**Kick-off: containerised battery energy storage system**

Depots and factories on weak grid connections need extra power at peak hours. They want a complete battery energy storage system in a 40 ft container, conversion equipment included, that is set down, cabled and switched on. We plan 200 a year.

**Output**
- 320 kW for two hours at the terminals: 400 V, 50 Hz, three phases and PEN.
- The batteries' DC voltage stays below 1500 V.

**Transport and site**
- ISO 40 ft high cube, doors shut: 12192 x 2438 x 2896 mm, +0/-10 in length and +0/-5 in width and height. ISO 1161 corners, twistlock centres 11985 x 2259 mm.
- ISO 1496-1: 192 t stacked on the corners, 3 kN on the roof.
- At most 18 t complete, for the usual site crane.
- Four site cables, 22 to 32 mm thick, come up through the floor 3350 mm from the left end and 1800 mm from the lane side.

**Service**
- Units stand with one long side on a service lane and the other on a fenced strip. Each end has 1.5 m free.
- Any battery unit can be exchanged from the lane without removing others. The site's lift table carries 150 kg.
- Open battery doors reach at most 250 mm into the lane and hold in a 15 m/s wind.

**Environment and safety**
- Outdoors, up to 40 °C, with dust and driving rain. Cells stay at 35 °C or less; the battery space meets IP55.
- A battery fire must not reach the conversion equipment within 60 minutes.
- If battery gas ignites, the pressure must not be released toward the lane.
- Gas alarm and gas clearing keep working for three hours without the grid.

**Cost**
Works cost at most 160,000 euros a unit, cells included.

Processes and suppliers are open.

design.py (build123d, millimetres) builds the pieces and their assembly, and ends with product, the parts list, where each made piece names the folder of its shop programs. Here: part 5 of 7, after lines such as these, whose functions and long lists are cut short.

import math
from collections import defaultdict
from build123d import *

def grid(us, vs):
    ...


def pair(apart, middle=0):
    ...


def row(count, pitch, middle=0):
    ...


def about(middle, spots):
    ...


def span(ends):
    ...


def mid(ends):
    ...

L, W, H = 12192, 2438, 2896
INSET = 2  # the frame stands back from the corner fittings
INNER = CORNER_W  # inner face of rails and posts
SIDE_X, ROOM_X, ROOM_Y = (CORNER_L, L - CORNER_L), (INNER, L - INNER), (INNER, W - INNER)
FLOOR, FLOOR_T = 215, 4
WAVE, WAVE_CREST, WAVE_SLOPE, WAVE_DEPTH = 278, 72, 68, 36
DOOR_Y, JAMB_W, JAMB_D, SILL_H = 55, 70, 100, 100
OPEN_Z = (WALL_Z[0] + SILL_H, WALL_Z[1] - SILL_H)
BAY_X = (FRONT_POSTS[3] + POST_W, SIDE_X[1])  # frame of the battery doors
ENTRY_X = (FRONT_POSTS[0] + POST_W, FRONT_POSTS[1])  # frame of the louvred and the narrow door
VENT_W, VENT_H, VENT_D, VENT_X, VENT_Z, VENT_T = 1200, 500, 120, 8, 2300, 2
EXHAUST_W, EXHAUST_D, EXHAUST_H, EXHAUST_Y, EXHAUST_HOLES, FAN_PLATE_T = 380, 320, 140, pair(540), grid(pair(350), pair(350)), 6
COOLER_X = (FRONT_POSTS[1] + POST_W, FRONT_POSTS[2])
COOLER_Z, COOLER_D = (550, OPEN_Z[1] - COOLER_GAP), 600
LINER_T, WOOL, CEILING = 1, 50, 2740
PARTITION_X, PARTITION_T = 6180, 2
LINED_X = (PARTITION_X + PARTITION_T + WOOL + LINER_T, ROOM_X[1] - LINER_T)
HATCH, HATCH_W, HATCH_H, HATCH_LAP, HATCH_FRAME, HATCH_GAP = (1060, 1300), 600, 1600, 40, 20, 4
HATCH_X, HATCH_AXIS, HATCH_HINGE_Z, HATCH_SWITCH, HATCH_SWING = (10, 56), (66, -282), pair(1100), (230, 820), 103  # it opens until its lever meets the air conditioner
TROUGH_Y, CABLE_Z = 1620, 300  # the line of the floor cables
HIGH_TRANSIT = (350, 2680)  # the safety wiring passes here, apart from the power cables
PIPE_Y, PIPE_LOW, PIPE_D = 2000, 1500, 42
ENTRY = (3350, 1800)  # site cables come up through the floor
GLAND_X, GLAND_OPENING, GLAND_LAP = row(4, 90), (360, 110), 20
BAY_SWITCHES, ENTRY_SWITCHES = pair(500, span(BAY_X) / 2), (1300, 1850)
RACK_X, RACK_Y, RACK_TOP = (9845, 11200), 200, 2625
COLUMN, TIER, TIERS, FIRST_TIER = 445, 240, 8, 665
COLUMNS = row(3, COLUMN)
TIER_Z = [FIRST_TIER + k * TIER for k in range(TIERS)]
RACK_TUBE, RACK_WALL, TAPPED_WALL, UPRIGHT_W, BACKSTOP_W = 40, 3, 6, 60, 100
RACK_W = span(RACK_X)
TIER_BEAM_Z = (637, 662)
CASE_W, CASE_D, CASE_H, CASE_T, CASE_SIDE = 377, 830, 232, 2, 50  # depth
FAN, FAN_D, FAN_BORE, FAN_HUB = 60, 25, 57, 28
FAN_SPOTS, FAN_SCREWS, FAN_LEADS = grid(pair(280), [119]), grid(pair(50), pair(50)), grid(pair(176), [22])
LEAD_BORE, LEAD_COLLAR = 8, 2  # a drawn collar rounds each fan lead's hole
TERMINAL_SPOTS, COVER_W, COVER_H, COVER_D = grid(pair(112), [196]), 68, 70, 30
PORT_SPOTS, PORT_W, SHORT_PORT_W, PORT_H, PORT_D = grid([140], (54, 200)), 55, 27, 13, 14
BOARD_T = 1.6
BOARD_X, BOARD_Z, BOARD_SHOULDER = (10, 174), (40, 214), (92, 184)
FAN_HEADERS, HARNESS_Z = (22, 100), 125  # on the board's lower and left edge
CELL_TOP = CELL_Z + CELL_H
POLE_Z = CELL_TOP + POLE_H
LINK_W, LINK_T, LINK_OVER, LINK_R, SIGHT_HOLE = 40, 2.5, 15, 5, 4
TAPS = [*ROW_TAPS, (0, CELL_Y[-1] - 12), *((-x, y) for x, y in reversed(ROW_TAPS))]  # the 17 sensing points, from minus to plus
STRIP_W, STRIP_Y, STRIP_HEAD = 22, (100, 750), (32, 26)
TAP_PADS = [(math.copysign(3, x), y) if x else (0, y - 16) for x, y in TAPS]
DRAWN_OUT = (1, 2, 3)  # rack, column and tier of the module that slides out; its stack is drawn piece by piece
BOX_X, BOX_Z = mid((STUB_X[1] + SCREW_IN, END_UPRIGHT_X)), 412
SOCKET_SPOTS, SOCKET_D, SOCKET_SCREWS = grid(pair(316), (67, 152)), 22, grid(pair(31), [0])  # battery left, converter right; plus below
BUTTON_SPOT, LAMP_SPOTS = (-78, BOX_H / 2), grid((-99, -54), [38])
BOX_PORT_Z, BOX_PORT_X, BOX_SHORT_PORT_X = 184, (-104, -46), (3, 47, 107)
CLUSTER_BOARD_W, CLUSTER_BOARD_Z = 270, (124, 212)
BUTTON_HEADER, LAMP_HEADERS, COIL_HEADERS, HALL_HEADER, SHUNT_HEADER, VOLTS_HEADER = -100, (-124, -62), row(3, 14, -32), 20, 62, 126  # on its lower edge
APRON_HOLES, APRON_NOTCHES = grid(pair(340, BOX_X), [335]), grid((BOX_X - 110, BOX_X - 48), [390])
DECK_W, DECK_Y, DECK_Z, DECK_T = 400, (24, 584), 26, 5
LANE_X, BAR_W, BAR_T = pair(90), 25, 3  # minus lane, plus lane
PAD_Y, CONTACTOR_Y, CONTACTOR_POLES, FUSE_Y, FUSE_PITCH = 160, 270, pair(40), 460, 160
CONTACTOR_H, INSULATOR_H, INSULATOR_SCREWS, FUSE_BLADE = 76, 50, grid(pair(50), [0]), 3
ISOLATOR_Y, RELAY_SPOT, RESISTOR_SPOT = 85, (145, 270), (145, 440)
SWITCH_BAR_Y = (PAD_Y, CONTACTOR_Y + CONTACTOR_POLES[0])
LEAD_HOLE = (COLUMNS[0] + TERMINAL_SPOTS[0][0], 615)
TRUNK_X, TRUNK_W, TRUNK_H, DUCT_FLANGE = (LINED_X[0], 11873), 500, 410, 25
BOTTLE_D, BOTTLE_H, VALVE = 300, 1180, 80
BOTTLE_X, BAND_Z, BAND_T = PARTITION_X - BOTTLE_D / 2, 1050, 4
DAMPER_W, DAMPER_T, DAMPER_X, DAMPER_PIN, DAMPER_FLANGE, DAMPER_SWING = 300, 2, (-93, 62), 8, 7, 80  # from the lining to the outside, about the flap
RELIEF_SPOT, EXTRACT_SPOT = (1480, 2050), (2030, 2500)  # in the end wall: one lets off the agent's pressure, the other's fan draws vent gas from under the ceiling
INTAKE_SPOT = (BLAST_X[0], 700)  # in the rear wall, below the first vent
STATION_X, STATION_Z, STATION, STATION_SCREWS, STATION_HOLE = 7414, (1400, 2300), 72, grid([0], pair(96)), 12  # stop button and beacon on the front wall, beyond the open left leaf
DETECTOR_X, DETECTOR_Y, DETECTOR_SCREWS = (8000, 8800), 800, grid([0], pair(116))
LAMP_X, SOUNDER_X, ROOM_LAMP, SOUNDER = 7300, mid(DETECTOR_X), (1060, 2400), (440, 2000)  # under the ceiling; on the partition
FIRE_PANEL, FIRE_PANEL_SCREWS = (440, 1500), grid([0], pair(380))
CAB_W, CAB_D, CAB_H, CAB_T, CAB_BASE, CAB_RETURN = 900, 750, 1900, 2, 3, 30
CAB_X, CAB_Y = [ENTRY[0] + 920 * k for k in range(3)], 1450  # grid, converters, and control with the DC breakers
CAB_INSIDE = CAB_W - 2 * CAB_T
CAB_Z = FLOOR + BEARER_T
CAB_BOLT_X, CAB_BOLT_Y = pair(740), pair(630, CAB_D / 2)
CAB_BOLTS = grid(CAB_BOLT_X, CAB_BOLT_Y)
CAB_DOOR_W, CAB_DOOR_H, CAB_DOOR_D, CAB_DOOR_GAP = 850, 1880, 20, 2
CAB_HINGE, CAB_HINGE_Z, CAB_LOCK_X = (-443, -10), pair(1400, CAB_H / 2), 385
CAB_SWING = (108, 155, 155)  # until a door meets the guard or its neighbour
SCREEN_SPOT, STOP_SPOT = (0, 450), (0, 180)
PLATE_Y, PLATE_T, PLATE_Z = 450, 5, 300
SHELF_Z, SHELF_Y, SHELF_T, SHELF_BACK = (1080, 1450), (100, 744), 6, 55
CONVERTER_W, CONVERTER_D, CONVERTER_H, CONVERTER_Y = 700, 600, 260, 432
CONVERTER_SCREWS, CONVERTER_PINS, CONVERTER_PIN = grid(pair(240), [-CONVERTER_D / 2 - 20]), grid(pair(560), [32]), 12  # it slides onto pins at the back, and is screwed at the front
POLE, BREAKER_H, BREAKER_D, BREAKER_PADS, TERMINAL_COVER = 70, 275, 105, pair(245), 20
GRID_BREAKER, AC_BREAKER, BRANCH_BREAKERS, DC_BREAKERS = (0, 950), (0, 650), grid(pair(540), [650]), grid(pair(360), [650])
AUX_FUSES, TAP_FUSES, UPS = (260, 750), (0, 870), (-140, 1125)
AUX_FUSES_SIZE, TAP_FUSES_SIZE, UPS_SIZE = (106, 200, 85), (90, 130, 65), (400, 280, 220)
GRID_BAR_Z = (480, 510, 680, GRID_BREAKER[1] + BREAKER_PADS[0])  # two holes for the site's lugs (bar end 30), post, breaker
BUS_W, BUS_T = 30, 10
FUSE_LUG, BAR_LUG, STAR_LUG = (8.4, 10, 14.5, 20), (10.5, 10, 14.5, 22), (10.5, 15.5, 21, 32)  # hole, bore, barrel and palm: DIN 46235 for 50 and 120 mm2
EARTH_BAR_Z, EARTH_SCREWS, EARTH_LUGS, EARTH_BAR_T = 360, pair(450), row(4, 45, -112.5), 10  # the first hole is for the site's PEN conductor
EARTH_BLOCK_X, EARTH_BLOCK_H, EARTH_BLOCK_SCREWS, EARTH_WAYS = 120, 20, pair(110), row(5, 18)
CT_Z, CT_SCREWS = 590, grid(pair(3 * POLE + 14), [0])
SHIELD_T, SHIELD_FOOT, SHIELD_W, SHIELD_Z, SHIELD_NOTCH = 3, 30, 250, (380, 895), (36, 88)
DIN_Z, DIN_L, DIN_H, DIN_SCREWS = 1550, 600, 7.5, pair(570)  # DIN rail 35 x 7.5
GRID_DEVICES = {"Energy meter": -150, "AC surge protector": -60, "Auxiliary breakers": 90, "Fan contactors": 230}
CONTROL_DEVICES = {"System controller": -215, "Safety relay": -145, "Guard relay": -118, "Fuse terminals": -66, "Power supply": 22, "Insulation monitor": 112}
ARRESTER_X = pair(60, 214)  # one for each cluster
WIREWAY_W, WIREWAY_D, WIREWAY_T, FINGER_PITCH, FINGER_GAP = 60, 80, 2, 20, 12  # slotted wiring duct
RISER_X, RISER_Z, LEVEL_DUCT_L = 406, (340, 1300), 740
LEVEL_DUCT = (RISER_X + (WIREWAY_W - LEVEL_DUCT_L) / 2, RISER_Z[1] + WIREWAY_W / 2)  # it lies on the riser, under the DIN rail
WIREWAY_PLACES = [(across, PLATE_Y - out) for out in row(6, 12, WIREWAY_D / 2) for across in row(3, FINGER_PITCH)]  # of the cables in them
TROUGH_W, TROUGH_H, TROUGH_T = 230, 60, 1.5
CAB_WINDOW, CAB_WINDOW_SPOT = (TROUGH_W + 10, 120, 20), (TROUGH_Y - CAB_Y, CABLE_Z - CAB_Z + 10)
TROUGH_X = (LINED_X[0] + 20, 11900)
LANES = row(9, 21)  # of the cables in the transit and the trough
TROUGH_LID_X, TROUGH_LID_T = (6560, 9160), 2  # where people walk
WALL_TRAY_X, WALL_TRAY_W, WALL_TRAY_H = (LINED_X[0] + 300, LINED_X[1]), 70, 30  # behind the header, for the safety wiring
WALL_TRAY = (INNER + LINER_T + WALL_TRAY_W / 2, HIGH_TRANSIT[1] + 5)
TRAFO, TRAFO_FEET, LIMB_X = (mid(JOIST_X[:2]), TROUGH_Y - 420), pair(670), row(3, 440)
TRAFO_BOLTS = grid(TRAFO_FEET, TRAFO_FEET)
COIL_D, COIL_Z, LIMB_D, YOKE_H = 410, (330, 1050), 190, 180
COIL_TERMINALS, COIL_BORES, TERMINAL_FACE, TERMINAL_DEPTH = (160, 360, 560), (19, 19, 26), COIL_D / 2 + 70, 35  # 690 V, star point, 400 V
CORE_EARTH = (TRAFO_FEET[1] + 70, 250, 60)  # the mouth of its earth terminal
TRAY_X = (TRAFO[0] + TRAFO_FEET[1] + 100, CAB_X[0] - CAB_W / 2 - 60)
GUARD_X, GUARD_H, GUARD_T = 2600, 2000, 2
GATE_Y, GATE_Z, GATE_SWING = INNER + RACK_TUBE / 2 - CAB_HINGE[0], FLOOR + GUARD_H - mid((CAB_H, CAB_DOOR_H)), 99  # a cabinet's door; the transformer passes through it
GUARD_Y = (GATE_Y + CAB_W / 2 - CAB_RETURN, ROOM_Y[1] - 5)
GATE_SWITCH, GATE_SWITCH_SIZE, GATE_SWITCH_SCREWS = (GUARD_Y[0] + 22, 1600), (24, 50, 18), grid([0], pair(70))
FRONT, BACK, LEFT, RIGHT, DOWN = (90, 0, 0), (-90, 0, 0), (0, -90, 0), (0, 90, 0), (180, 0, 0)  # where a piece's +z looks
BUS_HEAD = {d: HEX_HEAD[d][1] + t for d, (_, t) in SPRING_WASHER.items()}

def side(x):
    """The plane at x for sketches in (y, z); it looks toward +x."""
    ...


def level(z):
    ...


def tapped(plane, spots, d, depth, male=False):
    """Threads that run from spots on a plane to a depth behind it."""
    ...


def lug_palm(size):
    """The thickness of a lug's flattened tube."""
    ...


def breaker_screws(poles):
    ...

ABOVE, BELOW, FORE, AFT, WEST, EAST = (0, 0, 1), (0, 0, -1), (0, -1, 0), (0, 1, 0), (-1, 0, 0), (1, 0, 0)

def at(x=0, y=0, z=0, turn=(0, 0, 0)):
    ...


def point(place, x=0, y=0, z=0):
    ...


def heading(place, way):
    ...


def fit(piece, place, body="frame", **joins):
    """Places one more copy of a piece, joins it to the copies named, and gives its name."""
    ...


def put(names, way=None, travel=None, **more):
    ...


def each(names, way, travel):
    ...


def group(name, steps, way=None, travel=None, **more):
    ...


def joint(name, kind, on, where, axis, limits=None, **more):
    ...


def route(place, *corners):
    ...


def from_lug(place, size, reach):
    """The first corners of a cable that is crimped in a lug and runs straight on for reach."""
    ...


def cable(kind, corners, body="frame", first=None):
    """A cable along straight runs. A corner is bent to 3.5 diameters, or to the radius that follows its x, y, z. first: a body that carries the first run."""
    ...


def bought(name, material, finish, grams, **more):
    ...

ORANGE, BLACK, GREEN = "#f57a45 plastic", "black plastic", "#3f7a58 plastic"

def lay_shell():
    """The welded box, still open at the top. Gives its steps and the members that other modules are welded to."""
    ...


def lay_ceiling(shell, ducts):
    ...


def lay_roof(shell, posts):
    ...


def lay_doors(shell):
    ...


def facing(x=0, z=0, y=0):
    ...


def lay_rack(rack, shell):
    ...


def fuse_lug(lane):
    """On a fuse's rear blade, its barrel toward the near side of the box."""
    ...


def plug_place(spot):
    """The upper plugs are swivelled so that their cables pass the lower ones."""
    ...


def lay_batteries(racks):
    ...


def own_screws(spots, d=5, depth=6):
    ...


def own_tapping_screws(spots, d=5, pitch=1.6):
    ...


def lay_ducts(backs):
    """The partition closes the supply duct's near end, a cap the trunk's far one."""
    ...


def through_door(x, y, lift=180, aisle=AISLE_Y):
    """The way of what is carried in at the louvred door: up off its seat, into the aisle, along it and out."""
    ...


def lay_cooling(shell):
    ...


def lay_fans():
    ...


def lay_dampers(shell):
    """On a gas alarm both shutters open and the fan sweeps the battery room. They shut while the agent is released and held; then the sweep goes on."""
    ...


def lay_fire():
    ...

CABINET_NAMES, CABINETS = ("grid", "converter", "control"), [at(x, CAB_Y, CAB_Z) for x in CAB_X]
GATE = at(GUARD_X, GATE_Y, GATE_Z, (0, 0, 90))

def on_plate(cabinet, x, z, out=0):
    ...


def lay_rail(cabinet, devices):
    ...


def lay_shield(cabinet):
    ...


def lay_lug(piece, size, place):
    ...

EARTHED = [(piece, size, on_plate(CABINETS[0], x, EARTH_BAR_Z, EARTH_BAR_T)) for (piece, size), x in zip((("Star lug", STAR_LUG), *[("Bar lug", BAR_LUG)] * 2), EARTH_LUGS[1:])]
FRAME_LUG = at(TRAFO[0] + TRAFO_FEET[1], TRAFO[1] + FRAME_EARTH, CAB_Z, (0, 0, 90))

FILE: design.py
def lay_grid_gear(cabinet, body):
    poles = row(3, POLE)
    first = [fit("Grid breaker", on_plate(cabinet, *GRID_BREAKER)), fit("Earth bar", on_plate(cabinet, 0, EARTH_BAR_Z)), fit("Auxiliary fuse switch", on_plate(cabinet, *AUX_FUSES))]
    first += [fit("Bar insulator", on_plate(cabinet, x, GRID_BAR_Z[2])) for x in poles]
    bars = [fit("Grid bar", on_plate(cabinet, x, 0, INSULATOR_H)) for x in poles]
    bolts = [fit("Bar bolt", on_plate(cabinet, x, z, INSULATOR_H + BUS_T)) for x, z in grid(poles, GRID_BAR_Z[2:])]
    bolts += [fit("Earth screw", on_plate(cabinet, x, EARTH_BAR_Z, EARTH_BAR_T)) for x in EARTH_SCREWS]
    cores = fit("Current transformer", on_plate(cabinet, 0, CT_Z))
    lugs, lug_bolts = zip(*(lay_lug(*lug) for lug in EARTHED))
    terminal = fit("Earth block", on_plate(cabinet, EARTH_BLOCK_X, EARTH_BAR_Z, EARTH_BAR_T))
    threaded = group("grid bars", [put(cores), put(bars, ABOVE, 200)], FORE, 600)
    return [], [put(first, FORE, 600), *threaded, put([*lugs, terminal], FORE, 600), put([*bolts, *lug_bolts], FORE, 600), *lay_rail(cabinet, GRID_DEVICES.items()), *lay_shield(cabinet)]


def lay_converter_gear(cabinet, body):
    seats = [cabinet * Pos(0, CONVERTER_Y, z) for z in SHELF_Z]
    shelves = [fit("Converter shelf", seat, weld=body) for seat in seats]
    units = [fit("Converter breaker", on_plate(cabinet, *AC_BREAKER)), *(fit("Branch breaker", on_plate(cabinet, *spot)) for spot in BRANCH_BREAKERS)]
    units += [fit("Earth block", on_plate(cabinet, EARTH_BLOCK_X, EARTH_BAR_Z)), *(fit("Converter", seat) for seat in seats)]
    screws = [fit("Panel screw", seat * Pos(x, y, 3)) for seat in seats for x, y in CONVERTER_SCREWS]
    return shelves, [put(units, FORE, 900), put(screws, path=[[0, 0, 20], [0, -900, 0]])]


def lay_control_gear(cabinet, body):
    spots = [*(("Cluster breaker", spot) for spot in DC_BREAKERS), ("Tap fuses", TAP_FUSES), ("Standby supply", UPS), ("Earth block", (EARTH_BLOCK_X, EARTH_BAR_Z))]
    units = [fit(piece, on_plate(cabinet, *spot)) for piece, spot in spots]
    return [], [*lay_rail(cabinet, [*CONTROL_DEVICES.items(), *(("DC surge protector", x) for x in ARRESTER_X)]), put(units, FORE, 600)]


def lay_leaf(name, piece, opening, post, widest):
    """A cabinet's door or the guard's gate. Gives the step that welds its hinge pins to the post, before that is coated, and the steps that lift it onto them."""
    door_body, lock_body = f"{name} door", f"{name} lock"
    face = opening * facing(0, CAB_H / 2, -CAB_DOOR_GAP - CAB_DOOR_D)
    out, inward, aside = (heading(opening, way) for way in (FORE, AFT, WEST))
    door = fit(piece, face, door_body)
    pins = [fit("Cabinet hinge pin", opening * Pos(*CAB_HINGE, z), weld=post) for z in CAB_HINGE_Z]
    eyes = [fit("Cabinet hinge eye", opening * Pos(*CAB_HINGE, z), door_body, weld=door) for z in CAB_HINGE_Z]
    lock = [fit("Cabinet lock case", face * Pos(CAB_LOCK_X, 0), door_body, weld=door), fit("Cabinet lock tongue", face * Pos(CAB_LOCK_X, 0), lock_body)]
    joint(door_body, "hinge", "frame", point(opening, *CAB_HINGE), BELOW, (0, widest), lifts_off=True, after={lock_body: 90})
    joint(lock_body, "hinge", door_body, point(face, CAB_LOCK_X), inward, (0, 90), holds_by=lock[::-1])
    steps = [put(door), put(eyes, aside, 30), put(lock, inward, 60)]
    if piece == "Control door":
        controls = [fit("Touch panel", face * Pos(*SCREEN_SPOT), door_body, snap=door), fit("Emergency stop", face * Pos(*STOP_SPOT), door_body)]
        steps += [put(controls, out, 80), put(fit("Stop button nut", face * Pos(*STOP_SPOT, -CAB_T), door_body), inward, 60)]
    x, y, _ = point(opening, 0, -100)
    return put(pins, out, 50), group(door_body, steps, path=[[0, 0, 30], [10.5 * v for v in aside], [100 * v for v in out], *through_door(x, y)])


def lay_cabinet(name, cabinet, gear, widest):
    base = fit("Cabinet base", cabinet)
    body = fit("Cabinet body", cabinet * Pos(0, 0, CAB_BASE), weld=base)
    plate = fit(f"{name.title()} plate", cabinet * Pos(0, PLATE_Y), weld=body)
    roof = fit("Cabinet roof", cabinet * Pos(0, 0, CAB_H - CAB_T), weld=body)
    pins, hung = lay_leaf(f"{name} cabinet", "Control door" if name == "control" else "Vented door", cabinet, body, widest)
    y, z = CAB_WINDOW_SPOT
    edges = [fit("Edge guard", cabinet * side(x).location * Pos(y, CAB_BASE + z)) for x in pair(CAB_W - CAB_T)]
    shelves, inside = gear(cabinet, body)
    bolts = [fit("Anchor bolt", cabinet * Pos(x, y, CAB_BASE)) for x, y in CAB_BOLTS]
    steps = [put(base), put(body, ABOVE, 50), put([plate, *shelves], ABOVE, CAB_H), put(roof, ABOVE, 50), pins,  # it is powder coated here
             put(edges[0], WEST, 50), put(edges[1], EAST, 50), *inside]
    way = through_door(cabinet.position.X, CAB_Y + CAB_D / 2)
    return [*group(f"{name} cabinet", steps, path=way), put(bolts, path=way)], hung


def lay_power(shell):
    """Gives the steps that are welded into the open shell, those that follow its painting, and the guard's posts."""
    floors = shell["floors"]
    bearers = [fit("Cabinet bearer", at(CAB_X[1], CAB_Y + y, FLOOR), weld=floors[0]) for y in CAB_BOLT_Y]
    bearers += [fit("Transformer bearer", at(TRAFO[0] + x, TRAFO[1], FLOOR, (0, 0, 90)), weld=floors[0]) for x in TRAFO_FEET]
    posts = [fit("Guard post", at(GUARD_X - RACK_TUBE - back, y, FLOOR), weld=floors[0]) for back, y in ((0, INNER), (GUARD_T, GUARD_Y[0] + 50), (GUARD_T, ROOM_Y[1] - RACK_TUBE))]
    guard = fit("Transformer guard", at(GUARD_X), weld=posts[1:])
    pins, gate = lay_leaf("guard", "Vented door", GATE, posts[0], GATE_SWING)
    switch = fit("Gate switch", side(GUARD_X) * Pos(*GATE_SWITCH))
    channels = [fit(piece, at(x, TROUGH_Y, FLOOR), weld=floor) for piece, x, floor in zip(("Transformer tray", "Cable trough"), (TRAY_X[0], TROUGH_X[0]), floors)]
    lid = fit("Trough lid", at(TROUGH_LID_X[0], TROUGH_Y, FLOOR + TROUGH_H + TROUGH_LID_T, DOWN), rests=channels[1])
    plate = fit("Gland plate", at(*ENTRY, FLOOR), weld=floors[0])
    glands = [fit("Cable gland", at(ENTRY[0] + x, ENTRY[1], FLOOR + FLOOR_T)) for x in GLAND_X]
    nuts = [fit("Gland nut", at(ENTRY[0] + x, ENTRY[1], FLOOR)) for x in GLAND_X]
    seat = at(*TRAFO, CAB_Z)
    transformer = [fit("Transformer core", seat), fit("Transformer coil", seat * Pos(0, 0, COIL_Z[0]))]
    earthing = [fit("Bar lug", FRAME_LUG), fit("Bar bolt", FRAME_LUG * Pos(0, 0, lug_palm(BAR_LUG)))]
    bolts = [fit("Anchor bolt", seat * Pos(x, y, 8)) for x, y in TRAFO_BOLTS]
    welded = [put([*bearers, *posts, *channels, plate], ABOVE, H), *each([guard, lid], ABOVE, H), pins]
    steps = [put(transformer, path=through_door(*TRAFO, aisle=GATE_Y)), *each([bolts, *earthing], ABOVE, 60),  # it comes in on skates
             put(glands, path=through_door(*ENTRY)), put(nuts, BELOW, 100), put(switch, EAST, 40), *gate]
    doors = []
    for name, cabinet, gear, widest in zip(CABINET_NAMES, CABINETS, (lay_grid_gear, lay_converter_gear, lay_control_gear), CAB_SWING):
        more, door = lay_cabinet(name, cabinet, gear, widest)
        steps, doors = steps + more, doors + door
    return welded, steps + doors, posts


def breaker_entry(name, poles, grams, bolted=()):
    threads = own_screws(breaker_screws(poles)) + tapped(level(INSULATOR_H), grid(row(poles, POLE), bolted), 10, 15)
    return bought(f"{name}, cage terminals, terminal covers and four M5 screws", "BMC", "dark grey plastic", grams, threads=threads)


def round_entry(name, material, finish, grams):
    return bought(f"{name}, with two tapping screws", material, finish, grams, threads=own_tapping_screws(DETECTOR_SCREWS, 4, 1.4))


def duct_entry(length, screws):
    return bought(f"slotted wiring duct {WIREWAY_W} x {WIREWAY_D} with cover, {length} long, with three M5 screws", "PVC", "grey plastic", round(0.6 * length), threads=own_screws(screws))


def rail_entry(name, grams, finish="light grey plastic"):
    return bought(name, "PA6-GF30 V0", finish, grams)


COOLER = "flush wall air conditioner 12.5 kW cooling, 400 V 5000 W, 980 x 2070 x 600"
EXHAUST = "plate axial fan with motor and guard, 315, 1800 m3/h, 230 V 120 W, with four M6 screws"
TRANSFORMER = "dry isolating transformer 400 kVA, 690 V to 400 V, class F, with screw terminals"
EXTRACTOR = "explosion-proof plate axial fan with motor and guard, 315, 1400 m3/h, 230 V 120 W, with four M6 screws"
DAMPER = "weld-in pressure relief damper 300 x 300 with gasket, weighted flap and magnetic catch, opens at 200 Pa"
FIRE_DOOR = "weld-in steel fire door EI 60, 600 x 1600, with rock wool core, smoke gasket, three-point lever latch and interlock switch 24 V"
SHUTTER = "weld-in shutter 300 x 300 with gasket and self-locking rotary actuator 24 V 8 W, 5 N m"
CABINET_HINGE, CABINET_LOCK = "lift-off barrel hinge with weld-on tabs, 14 x 80, pin 8", "weld-on quarter-turn lock with detent, 8 square"


# ---------------------------------------------------------------- Cables: diameter and sheath

STRING, SERIES = (15, "#f08a2c rubber"), (12, "#c2c9cb rubber")  # 50 mm2
AC_690, AC_400, EARTH = (19, "black rubber"), (26, "black rubber"), (14, "#7fa82a rubber")
MAINS, CONTROL, DATA, LEAD, SENSE = (11, "grey rubber"), (8, "#2c3640 rubber"), (4, "#c2c9cb rubber"), (3, "black rubber"), (1.5, "red rubber")

HARNESS, PHASE, NEUTRAL, BOND = (6, "black rubber"), (8, "brown rubber"), (8, "blue rubber"), (6, EARTH[1])
BRANCH, PROTECTIVE, DC_TAP, CONDUIT = (15, "black rubber"), (10, EARTH[1]), (5, STRING[1]), (20, "grey plastic")  # 50, 35 and 6 mm2
FAN_PLUG = (11, BLACK)  # the two-pole connector in each module fan's lead, drawn round
FREE_PLACES = [iter(WIREWAY_PLACES) for _ in CABINETS]
HEADER_Y = PORT_D - CASE_T - 1.5  # leads meet the boards' headers here
UPPER, UNDER_CEILING = CABLE_Z + 45, CEILING - 12  # the small cables' layer in the cabinets; leads along ceiling and walls are clipped every 300, and the clips not drawn


def wire_module(slot, body):
    for (fan_x, fan_z), (x, z), header in zip(FAN_SPOTS, FAN_LEADS, FAN_HEADERS):
        inward = -math.copysign(1, x)
        bend = (fan_x + inward * (FAN / 2 + 8), -14, fan_z - 34)
        cable(LEAD, route(slot, (fan_x + inward * FAN / 2, -14, fan_z - 18), bend, (x, -14, z), (x, HEADER_Y if x < 0 else LEAD_COLLAR, z), (header, HEADER_Y, z), (header, HEADER_Y, BOARD_Z[0])), body)
        cable(FAN_PLUG, route(slot, *(tuple(Vector(bend) + (Vector(x, -14, z) - bend) * share) for share in (0.45, 0.75))), body)
    strip, link = CELL_TOP + BOARD_T, POLE_Z + LINK_T
    cable(HARNESS, route(slot, (BOARD_X[0], HEADER_Y, HARNESS_Z), (-20, HEADER_Y, HARNESS_Z), (0, 45, link), (0, STRIP_Y[0], link)), body)
    x, lid = FAN_SPOTS[0][0], CASE_H - CASE_T
    cable((4, EARTH[1]), route(slot, (x, 0, lid - 50), (x, 40, lid - 50), (x, 40, lid)), body)  # it bonds the lid to the tray
    if body != "frame":
        for pad, tap in zip(TAP_PADS, TAPS):
            cable(SENSE, route(slot, (*pad, strip), (*pad, link + 5), (*tap, link + 5), (*tap, link)), body)


def wire_string(rack):
    """Series links and data leads, up the first column, down the second and up the third"""
    (plus, z), (minus, _) = TERMINAL_SPOTS
    y, (under, over) = -CASE_T - COVER_D / 2, pair(COVER_H, z)
    (port_x, low), (_, high) = PORT_SPOTS
    for k, x in enumerate(COLUMNS):
        a, b = (plus, minus) if k == 1 else (minus, plus)
        for tier in TIER_Z[:-1]:
            cable(SERIES, route(rack * Pos(x, y, tier), (a, 0, over), (a, 0, over + 40), (b, 0, TIER + under - 40), (b, 0, TIER + under)))
            cable(DATA, route(rack * Pos(x + port_x, 0, tier), (0, 6, high), (0, -22, high), (0, -22, TIER + low), (0, 6, TIER + low)))
    for (left, right), tier, cover, port, turn in ((COLUMNS[:2], TIER_Z[-1], over, high, over + 38), (COLUMNS[1:], TIER_Z[0], under, low, -14)):
        cable(SERIES, route(rack * Pos(0, y, tier), (left + minus, 0, cover), (left + minus, 0, turn), (right + plus, 0, turn), (right + plus, 0, cover)))
        cable(DATA, route(rack * Pos(port_x, 0, tier), (left, 6, port), (left, -34, port), (left, -34, turn), (right, -34, turn), (right, -34, port), (right, 6, port)))
    first = COLUMNS[0] + port_x
    cable(DATA, route(rack, (first, 6, FIRST_TIER + low), (first, -42, FIRST_TIER + low), (first, -42, TIER_BEAM_Z[0] + 4), (BOX_X + BOX_PORT_X[1], -42, TIER_BEAM_Z[0] + 4),
                      (BOX_X + BOX_PORT_X[1], -42, BOX_Z + BOX_PORT_Z), (BOX_X + BOX_PORT_X[1], 6, BOX_Z + BOX_PORT_Z)))


def wire_box(box):
    """Sockets to fuses and isolator, the precharge branch across the plus contactor, coils, sensors and lamps."""
    bar, lug, (minus, plus) = DECK_Z + CONTACTOR_H + BAR_T + BUS_HEAD[8], DECK_Z + 141, LANE_X
    (x, low), (_, high) = SOCKET_SPOTS[:2]
    cable(STRING, from_lug(box * fuse_lug(plus), FUSE_LUG, 90) + route(box, (-x, 350, 171), (-50, 350, 171), (x, 350, low), (x, 26, low)))
    cable(STRING, from_lug(box * fuse_lug(minus), FUSE_LUG, 90) + route(box, (x, 150, high), (x, 26, high)))
    (x, low), (_, high) = SOCKET_SPOTS[2:]
    cable(STRING, route(box, (x, 26, low), (x, 100, low), (x, 100, lug), (plus + 18, 100, lug)))
    cable(STRING, route(box, (x, 26, high), (x, 80, high), (x, 210, 200), (minus, 210, lug), (minus, ISOLATOR_Y + 30, lug)))
    relay, resistor = DECK_Z + 46, DECK_Z + 22
    for a, b in (((plus, CONTACTOR_Y + CONTACTOR_POLES[1], bar), (RESISTOR_SPOT[0], RESISTOR_SPOT[1] + 40, resistor)),
                 ((RESISTOR_SPOT[0], RESISTOR_SPOT[1] - 40, resistor), (RELAY_SPOT[0], RELAY_SPOT[1] + 14, relay)),
                 ((RELAY_SPOT[0], RELAY_SPOT[1] - 14, relay), (plus, SWITCH_BAR_Y[1], bar))):
        cable((4, STRING[1]), route(box, a, (*a[:2], 135), (*b[:2], 135), b))
    edge, coil = CLUSTER_BOARD_Z[0], DECK_Z + CONTACTOR_H - 3
    ends = [(minus - 17, CONTACTOR_Y - 30, coil), (plus + 17, CONTACTOR_Y - 30, coil), (RELAY_SPOT[0] - 12, RELAY_SPOT[1], relay),
            (plus, mid(SWITCH_BAR_Y), coil + 24.5), (minus, mid(SWITCH_BAR_Y), coil + 12), (plus, PAD_Y, bar)]
    for k, (header, (x, y, z)) in enumerate(zip((*COIL_HEADERS, HALL_HEADER, SHUNT_HEADER, VOLTS_HEADER), ends)):
        over = 182 + 4 * (k % 3)
        cable(LEAD, route(box, (header, HEADER_Y, edge), (header, HEADER_Y, edge - 26), (header, 31, edge - 26), (header, 31, over), (header, 130, over), (x, y, over), (x, y, z)))
    for header, (x, z) in zip((BUTTON_HEADER, *LAMP_HEADERS), (BUTTON_SPOT, *LAMP_SPOTS)):
        cable(LEAD, route(box, (x, 22, z), (x, 32, z), (x, 32, 75), (header, HEADER_Y, 75), (header, HEADER_Y, edge)))


def to_control(x, lane):
    """From over the trough at x, along it and up to the partition."""
    y, bed = TROUGH_Y + LANES[lane], FLOOR + 10
    return [(x, y, CABLE_Z + 20), (x - 200, y, bed), (TROUGH_X[0] + 300, y, bed), (TROUGH_X[0] + 60, y, CABLE_Z)]


def overhead(x, lane):
    """From over the wall tray at x, along it and through the partition."""
    (y, z), (mouth, high) = WALL_TRAY, HIGH_TRANSIT
    y, bed, mouth = y + LANES[lane] / 3, z + TROUGH_T + MAINS[0] / 2, mouth + LANES[lane]
    return [(x, y, UNDER_CEILING), (x - 100, y, bed), (WALL_TRAY_X[0] - 30, y, bed), (LINED_X[0] + 60, mouth, high), (PARTITION_X - 40, mouth, high)]


def to_fire_panel(x, lane):
    way, (y, z) = overhead(x, lane), FIRE_PANEL
    end = (PARTITION_X - 40, y - 130 + 15 * lane)
    return [*way, (*way[-1][:2], z + 800), (*end, z + 700), (*end, z + 180)]


def down_partition(z, lane):
    """From the height z beside the hatch, down to the line of the floor cables."""
    y = HATCH[0] + HATCH_W / 2 + 60 + 12 * lane
    return [(PARTITION_X - 40, y, z), (PARTITION_X - 40, y, 470), (5900, TROUGH_Y + LANES[lane], UPPER)]


def to_cabinets(x, lane):
    way, z = overhead(x, lane), HIGH_TRANSIT[1] - 180 + 12 * lane
    return [*way, (*way[-1][:2], z), *down_partition(z, lane)]


def up_wall(x, z):
    """In a conduit on the front lining, from the height z to the wall tray, and over its edge."""
    y, top, edge = INNER + LINER_T + CONDUIT[0] / 2, WALL_TRAY[1] - 80, WALL_TRAY[0] + WALL_TRAY_W / 2 + 15
    cable(CONDUIT, [(x, y, z + 40), (x, y, top)])
    return [(x, y, z), (x, y, top + 20), (x, edge, top + 60), (x, edge, UNDER_CEILING)]


def rise_to(cabinet, lane, x, y, z, height=CABLE_Z):
    """From the line of the floor cables up to a point in a cabinet."""
    line = TROUGH_Y + LANES[lane] - CAB_Y
    return route(cabinet, (x, line, height - CAB_Z), (x, line, 200), (x, y, 290), (x, y, z))


def wire_cluster(rack, number):
    face = rack * Pos(BOX_X, -CASE_T, BOX_Z)
    battery_plus, battery_minus, out_plus, out_minus = (route(face * plug_place(spot), (0, -55, 28), (0, -80, 28)) for spot in SOCKET_SPOTS)
    (left, z), (right, _) = APRON_HOLES
    (plus, terminal), (minus, _) = TERMINAL_SPOTS
    y, top, edge = -CASE_T - COVER_D / 2, RACK_TOP + 30, RACK_W / 2
    # The plus lead's slack stands in a loop beside the rack, behind the jamb
    low, high = FLOOR + 20, FLOOR + 335
    loop = [(710, 650, low), (710, 30, low, 150), (710, 30, high, 150), (810, 340, high, 150), (810, 340, low, 150), (810, 720, low), (0, 720, low)] if number else \
        [(-720, 650, low), (-720, 50, low), (-1050, 50, low, 150), (-1050, 30, high, 150), (-735, 30, high, 150), (-735, 30, low, 150), (-1100, 30, low), (-1100, 720, low), (LEAD_HOLE[0], 720, low)]
    cable(STRING, battery_plus + route(rack, (left + 12, -30, z), (left + 12, 650, z), *loop, (LEAD_HOLE[0], 600, z), (LEAD_HOLE[0], 200, LEAD_HOLE[1]),
                                       (LEAD_HOLE[0], y - 46, LEAD_HOLE[1], 45), (LEAD_HOLE[0], y, FIRST_TIER + 100), (LEAD_HOLE[0], y, FIRST_TIER + terminal - COVER_H / 2)))
    cable(STRING, battery_minus + route(rack, (left - 14, -30, z), (left - 14, 690, z), (edge, 690, z), (edge, 690, top), (COLUMNS[2] + minus, 300, top),
                                        (COLUMNS[2] + minus, y, top, 45), (COLUMNS[2] + minus, y, TIER_Z[-1] + terminal + COVER_H / 2)))
    # The first cluster's minus cable has its slack coiled before the racks
    coil = [(615, -33, 260, 140), (895, -33, 260, 140), (895, -33, 540, 140), (615, -33, 540, 140), (630, -16, 245, 140), (880, -16, 245, 140), (880, -16, 522, 140), (632, -16, 522, 140),
            (632, -16, 230, 140), (1000, -16, 230, 110), (1000, -16, 460, 110), (800, -16, 460, 110), (720, -33, z - 10)] if number == 0 else []
    control, breaker = CABINETS[2], DC_BREAKERS[number]
    for k, (start, slack, dx) in enumerate(((out_plus, [], -12), (out_minus, coil, 14))):
        lane, x = 2 * number + k, right - 90 + dx
        cable(STRING, start + route(rack, *slack, (right + dx, -36, z, 46), (right + dx, 400, z), (x, 700, z)) + to_control(rack.position.X + x, lane)
              + rise_to(control, lane, breaker[0] + pair(POLE)[k], PLATE_Y - INSULATOR_H - 8, breaker[1] + BREAKER_PADS[0] + 15))
    # 24 V from a fuse of its own, the guard relay's contact, and the bus
    port, lane = BOX_X + BOX_PORT_X[0], 4 + number
    cable(CONTROL, route(rack, (port, 6, BOX_Z + BOX_PORT_Z), (port, -52, BOX_Z + BOX_PORT_Z), (left - 55, -52, BOX_Z + BOX_PORT_Z + 20, 90), (left - 55, -52, BOX_Z + 40, 90),
                         (left, -52, z + 14), (left, 300, z + 14), (left + 100, 700, z)) + to_control(rack.position.X + left + 100, lane)
          + up_to_rail(control, lane, CONTROL_DEVICES["Fuse terminals"] - 28 + 8 * number, 36))


def between_fingers(x):
    """The level wiring duct's slot that lies nearest to x."""
    return RISER_X + FINGER_PITCH * round((x - RISER_X) / FINGER_PITCH)


def to_terminal(x, y, under):
    """From the top of the level wiring duct to a terminal that lies so far under the DIN rail's middle."""
    return [(between_fingers(x), y, RISER_Z[1] + WIREWAY_W + 25), (x, PLATE_Y - 30, DIN_Z - under - 25), (x, PLATE_Y - 30, DIN_Z - under)]


def across_duct(x, under, y=PLATE_Y - 30):
    """Up through the level wiring duct to a rail device."""
    return [(between_fingers(x), y, RISER_Z[1] - 20), *to_terminal(x, y, under)]


def up_to_rail(cabinet, lane, x, under=50, height=CABLE_Z):
    """Along a cabinet's wiring ducts, at their next free place, to the lower terminals of a rail device."""
    across, y = next(FREE_PLACES[CABINETS.index(cabinet)])
    low, high = pair(WIREWAY_W - 18, LEVEL_DUCT[1])
    return rise_to(cabinet, lane, RISER_X + across, y, high, height) + route(cabinet, (between_fingers(x), y, low), *to_terminal(x, y, under))


def from_earth_block(way, out=EARTH_BAR_T):
    x, y, mouth = EARTH_BLOCK_X + EARTH_WAYS[way], PLATE_Y - out - EARTH_BLOCK_H / 2, EARTH_BAR_Z - EARTH_BLOCK_H / 2
    return [(x, y, mouth), (x, y, mouth - 60)]


def along_tray(x, lane, kind):
    """From the floor of the transformer's tray at x, along it, and up to the grid cabinet's window."""
    y, bed = TROUGH_Y + LANES[lane], FLOOR + TROUGH_T + kind[0] / 2
    return [(x, y, bed), (TRAY_X[1] - 200, y, bed), (TRAY_X[1], y, CABLE_Z)]


def wire_power():
    """Each cluster feeds its own converter, which has a breaker on either side."""
    grid_cabinet, converter, control = CABINETS
    pad, block_y = PLATE_Y - INSULATOR_H - 8, CONVERTER_Y - CONVERTER_D / 2 - 45
    for number, ((x, z), (branch, _), shelf) in enumerate(zip(DC_BREAKERS, BRANCH_BREAKERS, SHELF_Z)):
        y, (lower, upper) = block_y - 55 * number, pair(span(BREAKER_PADS) - 30, z)
        for k, (dx, terminal) in enumerate(zip(pair(POLE), pair(60, 250))):
            lane, drop, out, over = 2 * number + k, math.copysign(330, x), pad - 110 - 20 * k, z + 250 + 20 * k
            cable(STRING, route(control, (x + dx, pad, upper), (x + dx, pad, over)) + rise_to(control, lane, drop, out, over)[::-1]
                  + rise_to(converter, lane, terminal, y, shelf - 110) + route(converter, (terminal, block_y, shelf - 40), (terminal, block_y, shelf + 20)))
        for k, (terminal, pole) in enumerate(zip(row(3, 40, -250), row(3, POLE))):
            cage, out, over, under = pad - 16 * number, pad - 40 - 20 * k, z + 260 + 20 * k, z - 220 - 20 * number
            cable(BRANCH, route(converter, (pole, cage, upper), (pole, cage, z + 170), (pole, out - 60 * number, over), (branch + pole, out, over), (branch + pole, pad, z + 170), (branch + pole, pad, upper)))
            cable(BRANCH, route(converter, (branch + pole, pad, lower), (branch + pole, pad, under), (terminal, y, under), (terminal, y, shelf - 110), (terminal, block_y, shelf - 40), (terminal, block_y, shelf + 20)))
    seat = at(*TRAFO, CAB_Z)
    inner, star, outer = (COIL_Z[0] + z for z in COIL_TERMINALS)

    def from_coil(limb, z, lane, kind):
        """Out of a terminal, down behind those under it, over the bearers and into the tray."""
        line, low = TROUGH_Y + LANES[lane] - TRAFO[1], CABLE_Z - CAB_Z
        return route(seat, (limb, TERMINAL_FACE, z), (limb, line, z), (limb, line, low), (LIMB_X[2] + 200, line, low)) + along_tray(TRAY_X[0] + 400, lane, kind)

    for k, (pole, limb) in enumerate(zip(row(3, POLE), LIMB_X)):
        low, high = 2 - k, 8 - 2 * k
        cable(AC_690, from_coil(limb, inner, low, AC_690) + rise_to(converter, low, pole, pad - 2, AC_BREAKER[1] + BREAKER_PADS[0] + 15))
        riser, over = -240 - 40 * k, 1180 + 40 * k
        cable(AC_400, from_coil(limb, outer, high, AC_400)
              + rise_to(grid_cabinet, high, riser, pad - 6, over) + route(grid_cabinet, (pole, pad - 6, over), (pole, pad - 6, GRID_BREAKER[1] + BREAKER_PADS[1] - 15)))
    # Star point, core and frame meet the site's PEN conductor on the earth bar
    line, (x, y, z) = TROUGH_Y + LANES[3], point(seat, *CORE_EARTH)
    frame = from_lug(FRAME_LUG, BAR_LUG, 50)
    beside = (frame[1][0] + 450, frame[1][1])
    starts = (from_coil(LIMB_X[2], star, 3, AC_690),
              [(x, y, z), (x, y + 50, z), (x + 300, y + 50, z + 40), (x + 500, line, CABLE_Z + 18)],
              frame + [(frame[1][0] + 200, beside[1], FLOOR + 7), (*beside, FLOOR + 7), (beside[0], line - 300, FLOOR + 7), (beside[0], line - 150, CABLE_Z + 34), (beside[0], line, CABLE_Z + 34)])
    for kind, start, (_, size, place) in zip((AC_690, EARTH, EARTH), starts, EARTHED):
        cable(kind, start + [(place.position.X, line, start[-1][2])] + from_lug(place, size, 180)[::-1])


def over_rail(kind, cabinet, start, end, high=100):
    """From the top of one rail device to the top of another; each end is its x and half its height."""
    y = PLATE_Y - 30
    cable(kind, route(cabinet, (start[0], y, DIN_Z + start[1]), (start[0], y, DIN_Z + high), (end[0], y, DIN_Z + high), (end[0], y, DIN_Z + end[1])))


def wire_metering():
    """Short double-insulated leads go from the grid bars to the fuse switch; it feeds the auxiliary breakers, and these arrester and meter."""
    cabinet, y, head = CABINETS[0], PLATE_Y - 30, PLATE_Y - INSULATOR_H - BUS_T - BUS_HEAD[10]
    meter, arrester, breakers, _ = GRID_DEVICES.values()
    gap, (under, over) = mid((1.5 * POLE, SHIELD_W / 2 - SHIELD_T)), pair(AUX_FUSES_SIZE[1], AUX_FUSES[1])
    for k, (pole, fuse) in enumerate(zip(row(3, POLE), row(3, 33, AUX_FUSES[0]))):
        out, top, low, riser = head - 12 - 9 * k, SHIELD_Z[1] + 50, under - 60 + 10 * k, 350 - 10 * k
        cable(PHASE, route(cabinet, (pole, head, GRID_BAR_Z[2]), (pole, out, GRID_BAR_Z[2] + 20), (gap, out, 780), (gap, out, top), (fuse, y - 9 * k, top), (fuse, y - 9 * k, over)))
        cable(PHASE, route(cabinet, (fuse, y, under), (fuse, y, low), (riser, y, low), (riser, y, 1200), *across_duct(breakers - 80 + 8 * k, 45, y - 8 * k)))
    for kind, way, x, end in ((NEUTRAL, 4, 190, breakers - 56), (BOND, 0, -205, arrester)):
        start = from_earth_block(way)
        cable(kind, route(cabinet, *start, (x, *start[1][1:]), (x, start[1][1], 1150), *across_duct(end, 45)))
    over_rail(MAINS, cabinet, (breakers - 72, 45), (arrester, 45))
    over_rail(MAINS, cabinet, (breakers - 54, 45), (meter, 50), 120)
    cable(CONTROL, route(cabinet, (-1.5 * POLE, y, CT_Z), (-gap, y, CT_Z + 30), (-gap, y, 1200), *across_duct(meter, 50)))


def wire_bonds():
    """Each cabinet has an earth block on its welded-in plate, with a lead from the earth bar. Each door has a strap; converters, arresters and standby supply have leads of their own."""
    grid_cabinet, converter, control = CABINETS
    low, skin, wall = CABLE_Z - 30, CAB_T - CAB_DOOR_D - CAB_DOOR_GAP, -CAB_INSIDE / 2
    for name, cabinet in zip(CABINET_NAMES, CABINETS):
        cable(BOND, route(cabinet, (wall + 90, skin, 500), (wall + 90, 40, 500), (wall + 90, 40, 340, 40), (wall + 30, 120, 340, 40), (wall + 30, 120, 500), (wall, 120, 500)), first=f"{name} cabinet door")
    cable(BOND, route(GATE, (wall + 90, skin, 500), (wall + 90, 40, 500), (wall + 90, 40, 340, 40), (wall, 100, 340, 40), (wall, 100, 500), (wall, RACK_TUBE, 500)), first="guard door")
    for k, cabinet in enumerate((control, converter)):
        cable(PROTECTIVE, rise_to(grid_cabinet, 8 - k, *from_earth_block(3 - k)[0], low)[::-1] + rise_to(cabinet, 8 - k, *from_earth_block(2, 0)[0], low))
    for k, z in enumerate(SHELF_Z):
        start, x, y = from_earth_block(k, 0), -400 - 16 * k, SHELF_Y[0] - 30
        cable(PROTECTIVE, route(converter, *start, (x, y, start[1][2]), (x, y, z + 60), (x, 200, z + 60), (-CONVERTER_W / 2, 200, z + 60)))
    for way, x in enumerate(ARRESTER_X, 3):
        start, riser = from_earth_block(way, 0), 340 - 10 * way
        cable(BOND, route(control, *start, (riser, *start[1][1:]), (riser, start[1][1], 1200), *across_duct(x + 22, 45)))
    start, x = from_earth_block(0, 0), UPS[0] - UPS_SIZE[0] / 2 + 30
    cable(BOND, route(control, *start, (x, *start[1][1:]), (x, start[1][1], UPS[1] - UPS_SIZE[1] / 2)))
    over_rail(BOND, control, (ARRESTER_X[0] + 20, 45), (CONTROL_DEVICES["Insulation monitor"] + 24, 45), 80)


def wire_controls():
    """The safety relay holds the breakers' undervoltage trips; the controller's bus goes to the converters and the meter."""
    grid_cabinet, converter, control = CABINETS
    relay, controller, low, y = CONTROL_DEVICES["Safety relay"], CONTROL_DEVICES["System controller"], CABLE_Z - 30, PLATE_Y - 20
    for k, (x, z) in enumerate(DC_BREAKERS):
        drop, end = between_fingers(70 + 20 * k), relay - 4 + 8 * k
        cable(DATA, route(control, *to_terminal(end, y, 50)[::-1], (between_fingers(end), y, LEVEL_DUCT[1]), (drop, y, LEVEL_DUCT[1]), (drop, y, z), (x - math.copysign(POLE, x), y, z)))
    for lane, (cabinet, x, (_, z)) in enumerate(((converter, 135, AC_BREAKER), (grid_cabinet, 170, GRID_BREAKER)), 2):
        cable(DATA, up_to_rail(control, lane, relay - 20 + 6 * lane, 50, low)[::-1] + rise_to(cabinet, lane, x, y - 25, z, low) + route(cabinet, (1.5 * POLE, y - 25, z)))
    for k, z in enumerate(SHELF_Z):
        x = 400 + 10 * k
        cable(DATA, up_to_rail(control, k, controller - 45 + 10 * k, 50, low)[::-1] + rise_to(converter, k, x, SHELF_Y[0] - 30, z + 120, low) + route(converter, (x, 200, z + 120), (CONVERTER_W / 2, 200, z + 120)))
    cable(DATA, up_to_rail(control, 4, controller - 25, 50, low)[::-1] + up_to_rail(grid_cabinet, 4, GRID_DEVICES["Energy meter"] + 24, 50, low))


def wire_auxiliaries():
    grid_cabinet, _, control = CABINETS
    breakers, contactors, fuses, rail_y = GRID_DEVICES["Auxiliary breakers"], GRID_DEVICES["Fan contactors"], CONTROL_DEVICES["Fuse terminals"], PLATE_Y - 30
    # The air conditioner's cable has a pair for its bus
    x, wall, line = COOLER_X[0] + 50, LINED_X[0] + 12, TROUGH_Y + LANES[8]
    cable(MAINS, [(x, INSET + COOLER_D, 620), (x, 700, 620), (wall, 700, 420), (wall, 1400, 420), (x + 60, line, 400), (x + 60, line, CABLE_Z)] + up_to_rail(grid_cabinet, 8, breakers + 9, 45))
    # The standby supply: its input, and its outputs to the extraction fan's contactor and the 24 V supply
    top = UPS[1] + UPS_SIZE[1] / 2
    for lane, start, x in ((7, breakers + 45, UPS[0] - 80), (8, contactors + 5, UPS[0])):
        way, slot = up_to_rail(control, lane, x, 0, UPPER)[:-4], CAB_X[2] + between_fingers(x)
        cable(MAINS, up_to_rail(grid_cabinet, lane, start, 45, UPPER)[::-1] + way + [(slot, *way[-1][1:]), (slot, way[-1][1], CAB_Z + top)])
    supply = CONTROL_DEVICES["Power supply"]
    cable(MAINS, route(control, (between_fingers(supply), rail_y, top), *to_terminal(supply, rail_y, 62.5)))
    # The exhaust fans, through their contactor
    over_rail(MAINS, grid_cabinet, (breakers + 63, 45), (contactors - 18, 45))
    for k, y in enumerate(EXHAUST_Y):
        motor, lane = VENT_X + VENT_D + FAN_PLATE_T + EXHAUST_H, 5 + k
        cable(MAINS, [(motor, W / 2 + y, VENT_Z), (motor + 50, W / 2 + y, VENT_Z), (motor + 50, W / 2 + y, FLOOR + 8), (motor + 50, 1850, FLOOR + 8), (2300, 1850, FLOOR + 8), (2450, TROUGH_Y + LANES[lane], UPPER)]
              + up_to_rail(grid_cabinet, lane, contactors - 20 + 12 * k, 45, UPPER))
    cable(DATA, up_to_rail(control, 3, CONTROL_DEVICES["System controller"] + 15, 50, UPPER)[::-1] + up_to_rail(grid_cabinet, 3, contactors - 30, 45, UPPER))
    # Along the control rail: 24 V, the clusters' bus, and their coil supply through both relays
    for k, (piece, half) in enumerate((("Guard relay", 50), ("Safety relay", 50), ("System controller", 50), ("Insulation monitor", 45), ("Power supply", 62.5))):
        over_rail(DATA, control, (fuses - 24 + 12 * k, 36), (CONTROL_DEVICES[piece], half), 110 - 10 * abs(k - 2))
    over_rail(DATA, control, (CONTROL_DEVICES["Safety relay"] + 6, 50), (CONTROL_DEVICES["Guard relay"] + 6, 50), 75)
    # Each cluster's arrester and its channel of the insulation monitor, through the tap fuses
    (under, over), holder, cage, out = pair(TAP_FUSES_SIZE[1], TAP_FUSES[1]), PLATE_Y - 45, PLATE_Y - INSULATOR_H - 19, PLATE_Y - 100
    poles = [(x + dx, z, arrester + du) for (x, z), arrester in zip(DC_BREAKERS, ARRESTER_X) for dx, du in zip(pair(POLE), (-18, 6))]
    for k, ((x, z, end), fuse) in enumerate(zip(poles, row(4, 22, TAP_FUSES[0]))):
        beside, y = math.copysign(90, x), cage - 10 * (k % 2)
        cable(DC_TAP, route(control, (x, cage, z + BREAKER_PADS[1]), (x, cage, z + 180), (beside, y, z + 190), (beside, y, under - 40), (fuse, holder, under - 40), (fuse, holder, under)))
        cable(DC_TAP, route(control, (fuse, holder, over), (fuse, holder, over + 40 - 7 * k), (end, out, over + 40 - 7 * k), (end, out, 1440), (end, rail_y, 1470), (end, rail_y, DIN_Z - 45)))
        over_rail(DC_TAP, control, (end, 45), (CONTROL_DEVICES["Insulation monitor"] + 12 - 12 * k, 45), 90 + 10 * k)
    # Screen and stop button, with slack at the hinge
    for (x, z), depth, piece in ((SCREEN_SPOT, 40, "System controller"), (STOP_SPOT, 45, "Safety relay")):
        y, z, end = depth - CAB_DOOR_D - CAB_DOOR_GAP, CAB_H / 2 + z, CONTROL_DEVICES[piece] - 6
        cable(CONTROL, route(control, (x, y, z), (x, 60, z), (-380, 60, z), (-380, 60, z - 250, 80), (-380, 300, z - 250, 80), (-380, 300, 1450), (end, 300, 1450), (end, rail_y, 1450), (end, rail_y, DIN_Z - 50)), first="control cabinet door")
    # Lamps
    cable(DATA, [(LAMP_X, DETECTOR_Y - 50, UNDER_CEILING), *to_cabinets(LAMP_X, 7)] + up_to_rail(control, 7, fuses + 20, 36, UPPER))
    y, z = ROOM_LAMP
    cable(DATA, [(PARTITION_X - 16, y + 50, z), *down_partition(z, 2)] + up_to_rail(control, 2, fuses + 28, 36, UPPER))


def wire_interlocks():
    """Three circuits. The equipment room's doors only report to the controller, so that the operator closes the breakers and walks out.
    The battery doors and the hatch drop the contactors. The stop buttons and the transformer's gate trip the breakers too."""
    control = CABINETS[2]
    controller, safety, guard = (CONTROL_DEVICES[piece] for piece in ("System controller", "Safety relay", "Guard relay"))
    y, z, out = DOOR_Y + JAMB_D + 16, OPEN_Z[1] + 15, WALL_TRAY[0] + WALL_TRAY_W
    bay, entry = [BAY_X[0] + x for x in BAY_SWITCHES], [ENTRY_X[0] + x for x in ENTRY_SWITCHES]
    for a, b in (bay, entry):
        cable(DATA, [(a + 8, y, z), (a + 8, y + 30, z), (b, y + 30, z), (b, y, z)])
    cable(DATA, [(entry[1] + 8, y, z), (entry[1] + 8, y + 30, z), (PARTITION_X - 52, y + 30, z), *down_partition(z, 1)] + up_to_rail(control, 1, controller + 35, 50, UPPER))
    (near, far), low = pair(160, BAY_X[0] - 30), z - 175  # this lead's slack hangs in a loop behind the jamb
    cable(DATA, [(bay[0] - 8, y, z), (bay[0] - 8, out, z), (far, out, z), (far, out, low, 80), (near, out, low, 80), (near, out, UNDER_CEILING), *to_cabinets(near, 5)] + up_to_rail(control, 5, guard + 6, 50, UPPER))
    y, z = about(HATCH, [HATCH_SWITCH])[0]
    cable(DATA, [(PARTITION_X - 16, y + 30, z), *down_partition(z, 3)] + up_to_rail(control, 3, guard - 6, 50, UPPER))
    z = STATION_Z[0]
    cable(DATA, [(STATION_X, DOOR_Y + WAVE_DEPTH, z), (STATION_X, INNER + 10, z), *up_wall(STATION_X + 60, z), *to_cabinets(STATION_X + 60, 6)] + up_to_rail(control, 6, safety + 8, 50, UPPER))
    x, (y, z) = GUARD_X + 10, GATE_SWITCH
    cable(DATA, [(x, y + GATE_SWITCH_SIZE[0] / 2, z), (x, y + 50, z), (x, y + 50, 420), (x, TROUGH_Y + LANES[1], 420), (x + 150, TROUGH_Y + LANES[1], UPPER)] + up_to_rail(control, 1, safety, 50, UPPER))


def wire_fire():
    """The fire panel works the extraction fan's contactor, both shutters, the sounders and the cylinder's valve."""
    grid_cabinet, _, control = CABINETS
    x, y, (foot, top), contactors = PARTITION_X - 60, FIRE_PANEL[0], pair(360, FIRE_PANEL[1]), GRID_DEVICES["Fan contactors"]
    # Its supply, with cores for its trip contact and the guard relay's bar on the release; the contactor's coil; the valve
    ends = (up_to_rail(control, 0, CONTROL_DEVICES["Fuse terminals"] - 4, 36, UPPER), up_to_rail(grid_cabinet, 2, contactors + 30, 45, UPPER))
    for kind, start, z, end in zip((CONTROL, DATA), (y - 60, y), (400, 415), ends):
        cable(kind, [(x, start, foot), (x, start, z), (x, 1400, z), (5900, *end[0][1:]), *end])
    cable(CONTROL, [(x, y + 60, foot), (x, y + 60, 430), (x, 1800, 430), (x, 1800, PIPE_LOW), (BOTTLE_X, 1800, PIPE_LOW), (BOTTLE_X, PIPE_Y - VALVE / 2, PIPE_LOW)])
    # Detectors, sounders and the beacon outside
    cable(DATA, [(DETECTOR_X[0], DETECTOR_Y - 50, UNDER_CEILING), *to_fire_panel(DETECTOR_X[0], 3)])
    for a, b in ((DETECTOR_X[0], SOUNDER_X), (SOUNDER_X, DETECTOR_X[1])):
        cable(DATA, [(a + 50, DETECTOR_Y, UNDER_CEILING), (b - 50, DETECTOR_Y, UNDER_CEILING)])
    cable(DATA, [(PARTITION_X - 16, SOUNDER[0], SOUNDER[1] - 50), (PARTITION_X - 16, y, top)])
    cable(DATA, [(STATION_X, DOOR_Y + WAVE_DEPTH, STATION_Z[1]), *up_wall(STATION_X, STATION_Z[1]), *to_fire_panel(STATION_X, 2)])
    # Shutters and extraction fan
    (x, low), (y, z) = INTAKE_SPOT, EXTRACT_SPOT
    flange, motor = LINED_X[1] - DAMPER_FLANGE / 2, LINED_X[1] - DAMPER_FLANGE - EXHAUST_H + 15
    # The inlet's lead passes under the vent, up the corner and along the partition, below the air duct
    rear, corner, under, way = ROOM_Y[1] - LINER_T - DAMPER_FLANGE / 2, LINED_X[0] + 17, CEILING - TRUNK_H - 90, to_fire_panel(x, 1)[4:]
    cable(DATA, [(x, rear, low + EXHAUST_W / 2), (x, rear, low + EXHAUST_W / 2 + 40), (corner, rear, low + EXHAUST_W / 2 + 40), (corner, rear, under),
                 (corner, way[0][1], under), (corner, *way[0][1:]), *way])
    cable(DATA, [(flange, y, z + EXHAUST_W / 2), (flange, y, UNDER_CEILING - 4), (flange - 60, y - 100, UNDER_CEILING - 4), *to_fire_panel(flange - 60, 0)])
    cable(MAINS, [(motor, y, z + 50), (motor, y, UNDER_CEILING), *to_cabinets(motor, 4)] + up_to_rail(grid_cabinet, 4, contactors + 18, 45, UPPER))


def lay_cables(racks):
    for number, rack in enumerate(racks):
        for column, x in enumerate(COLUMNS):
            for tier, z in enumerate(TIER_Z):
                wire_module(rack * Pos(x, 0, z), "battery module" if (number, column, tier) == DRAWN_OUT else "frame")
        wire_string(rack)
        wire_box(rack * Pos(BOX_X, 0, BOX_Z))
        wire_cluster(rack, number)
    wire_power()
    wire_metering()
    wire_bonds()
    wire_controls()
    wire_auxiliaries()
    wire_interlocks()
    wire_fire()


def lay_out():
    """Places every copy and gives the order of assembly. The shell's steel is blasted and primed before it is welded, and its seams again before the lining covers them."""
    racks = [at(x, RACK_Y) for x in RACK_X]
    steps, shell = lay_shell()
    open_top, equipment, posts = lay_power(shell)
    rack_steps, backs = zip(*(lay_rack(rack, shell) for rack in racks))
    ducts, hung = lay_ducts(backs)
    door_frames, doors = lay_doors(shell)
    steps += [*lay_dampers(shell), *open_top, *rack_steps[0], *rack_steps[1], *ducts, *lay_ceiling(shell, hung), *lay_roof(shell, posts), *door_frames]
    # The shell is painted here, with racks, dampers and lock gear masked, and the equipment room's leaves beside it. Only their hinge pins and keepers are welded later, outside, and touched up
    steps += [*lay_fans(), *lay_fire(), *equipment, *lay_cooling(shell), *doors, *lay_batteries(racks)]
    lay_cables(racks)
    return steps


def together(name, numbers, value):
    return {name.format(number): value for number in numbers}
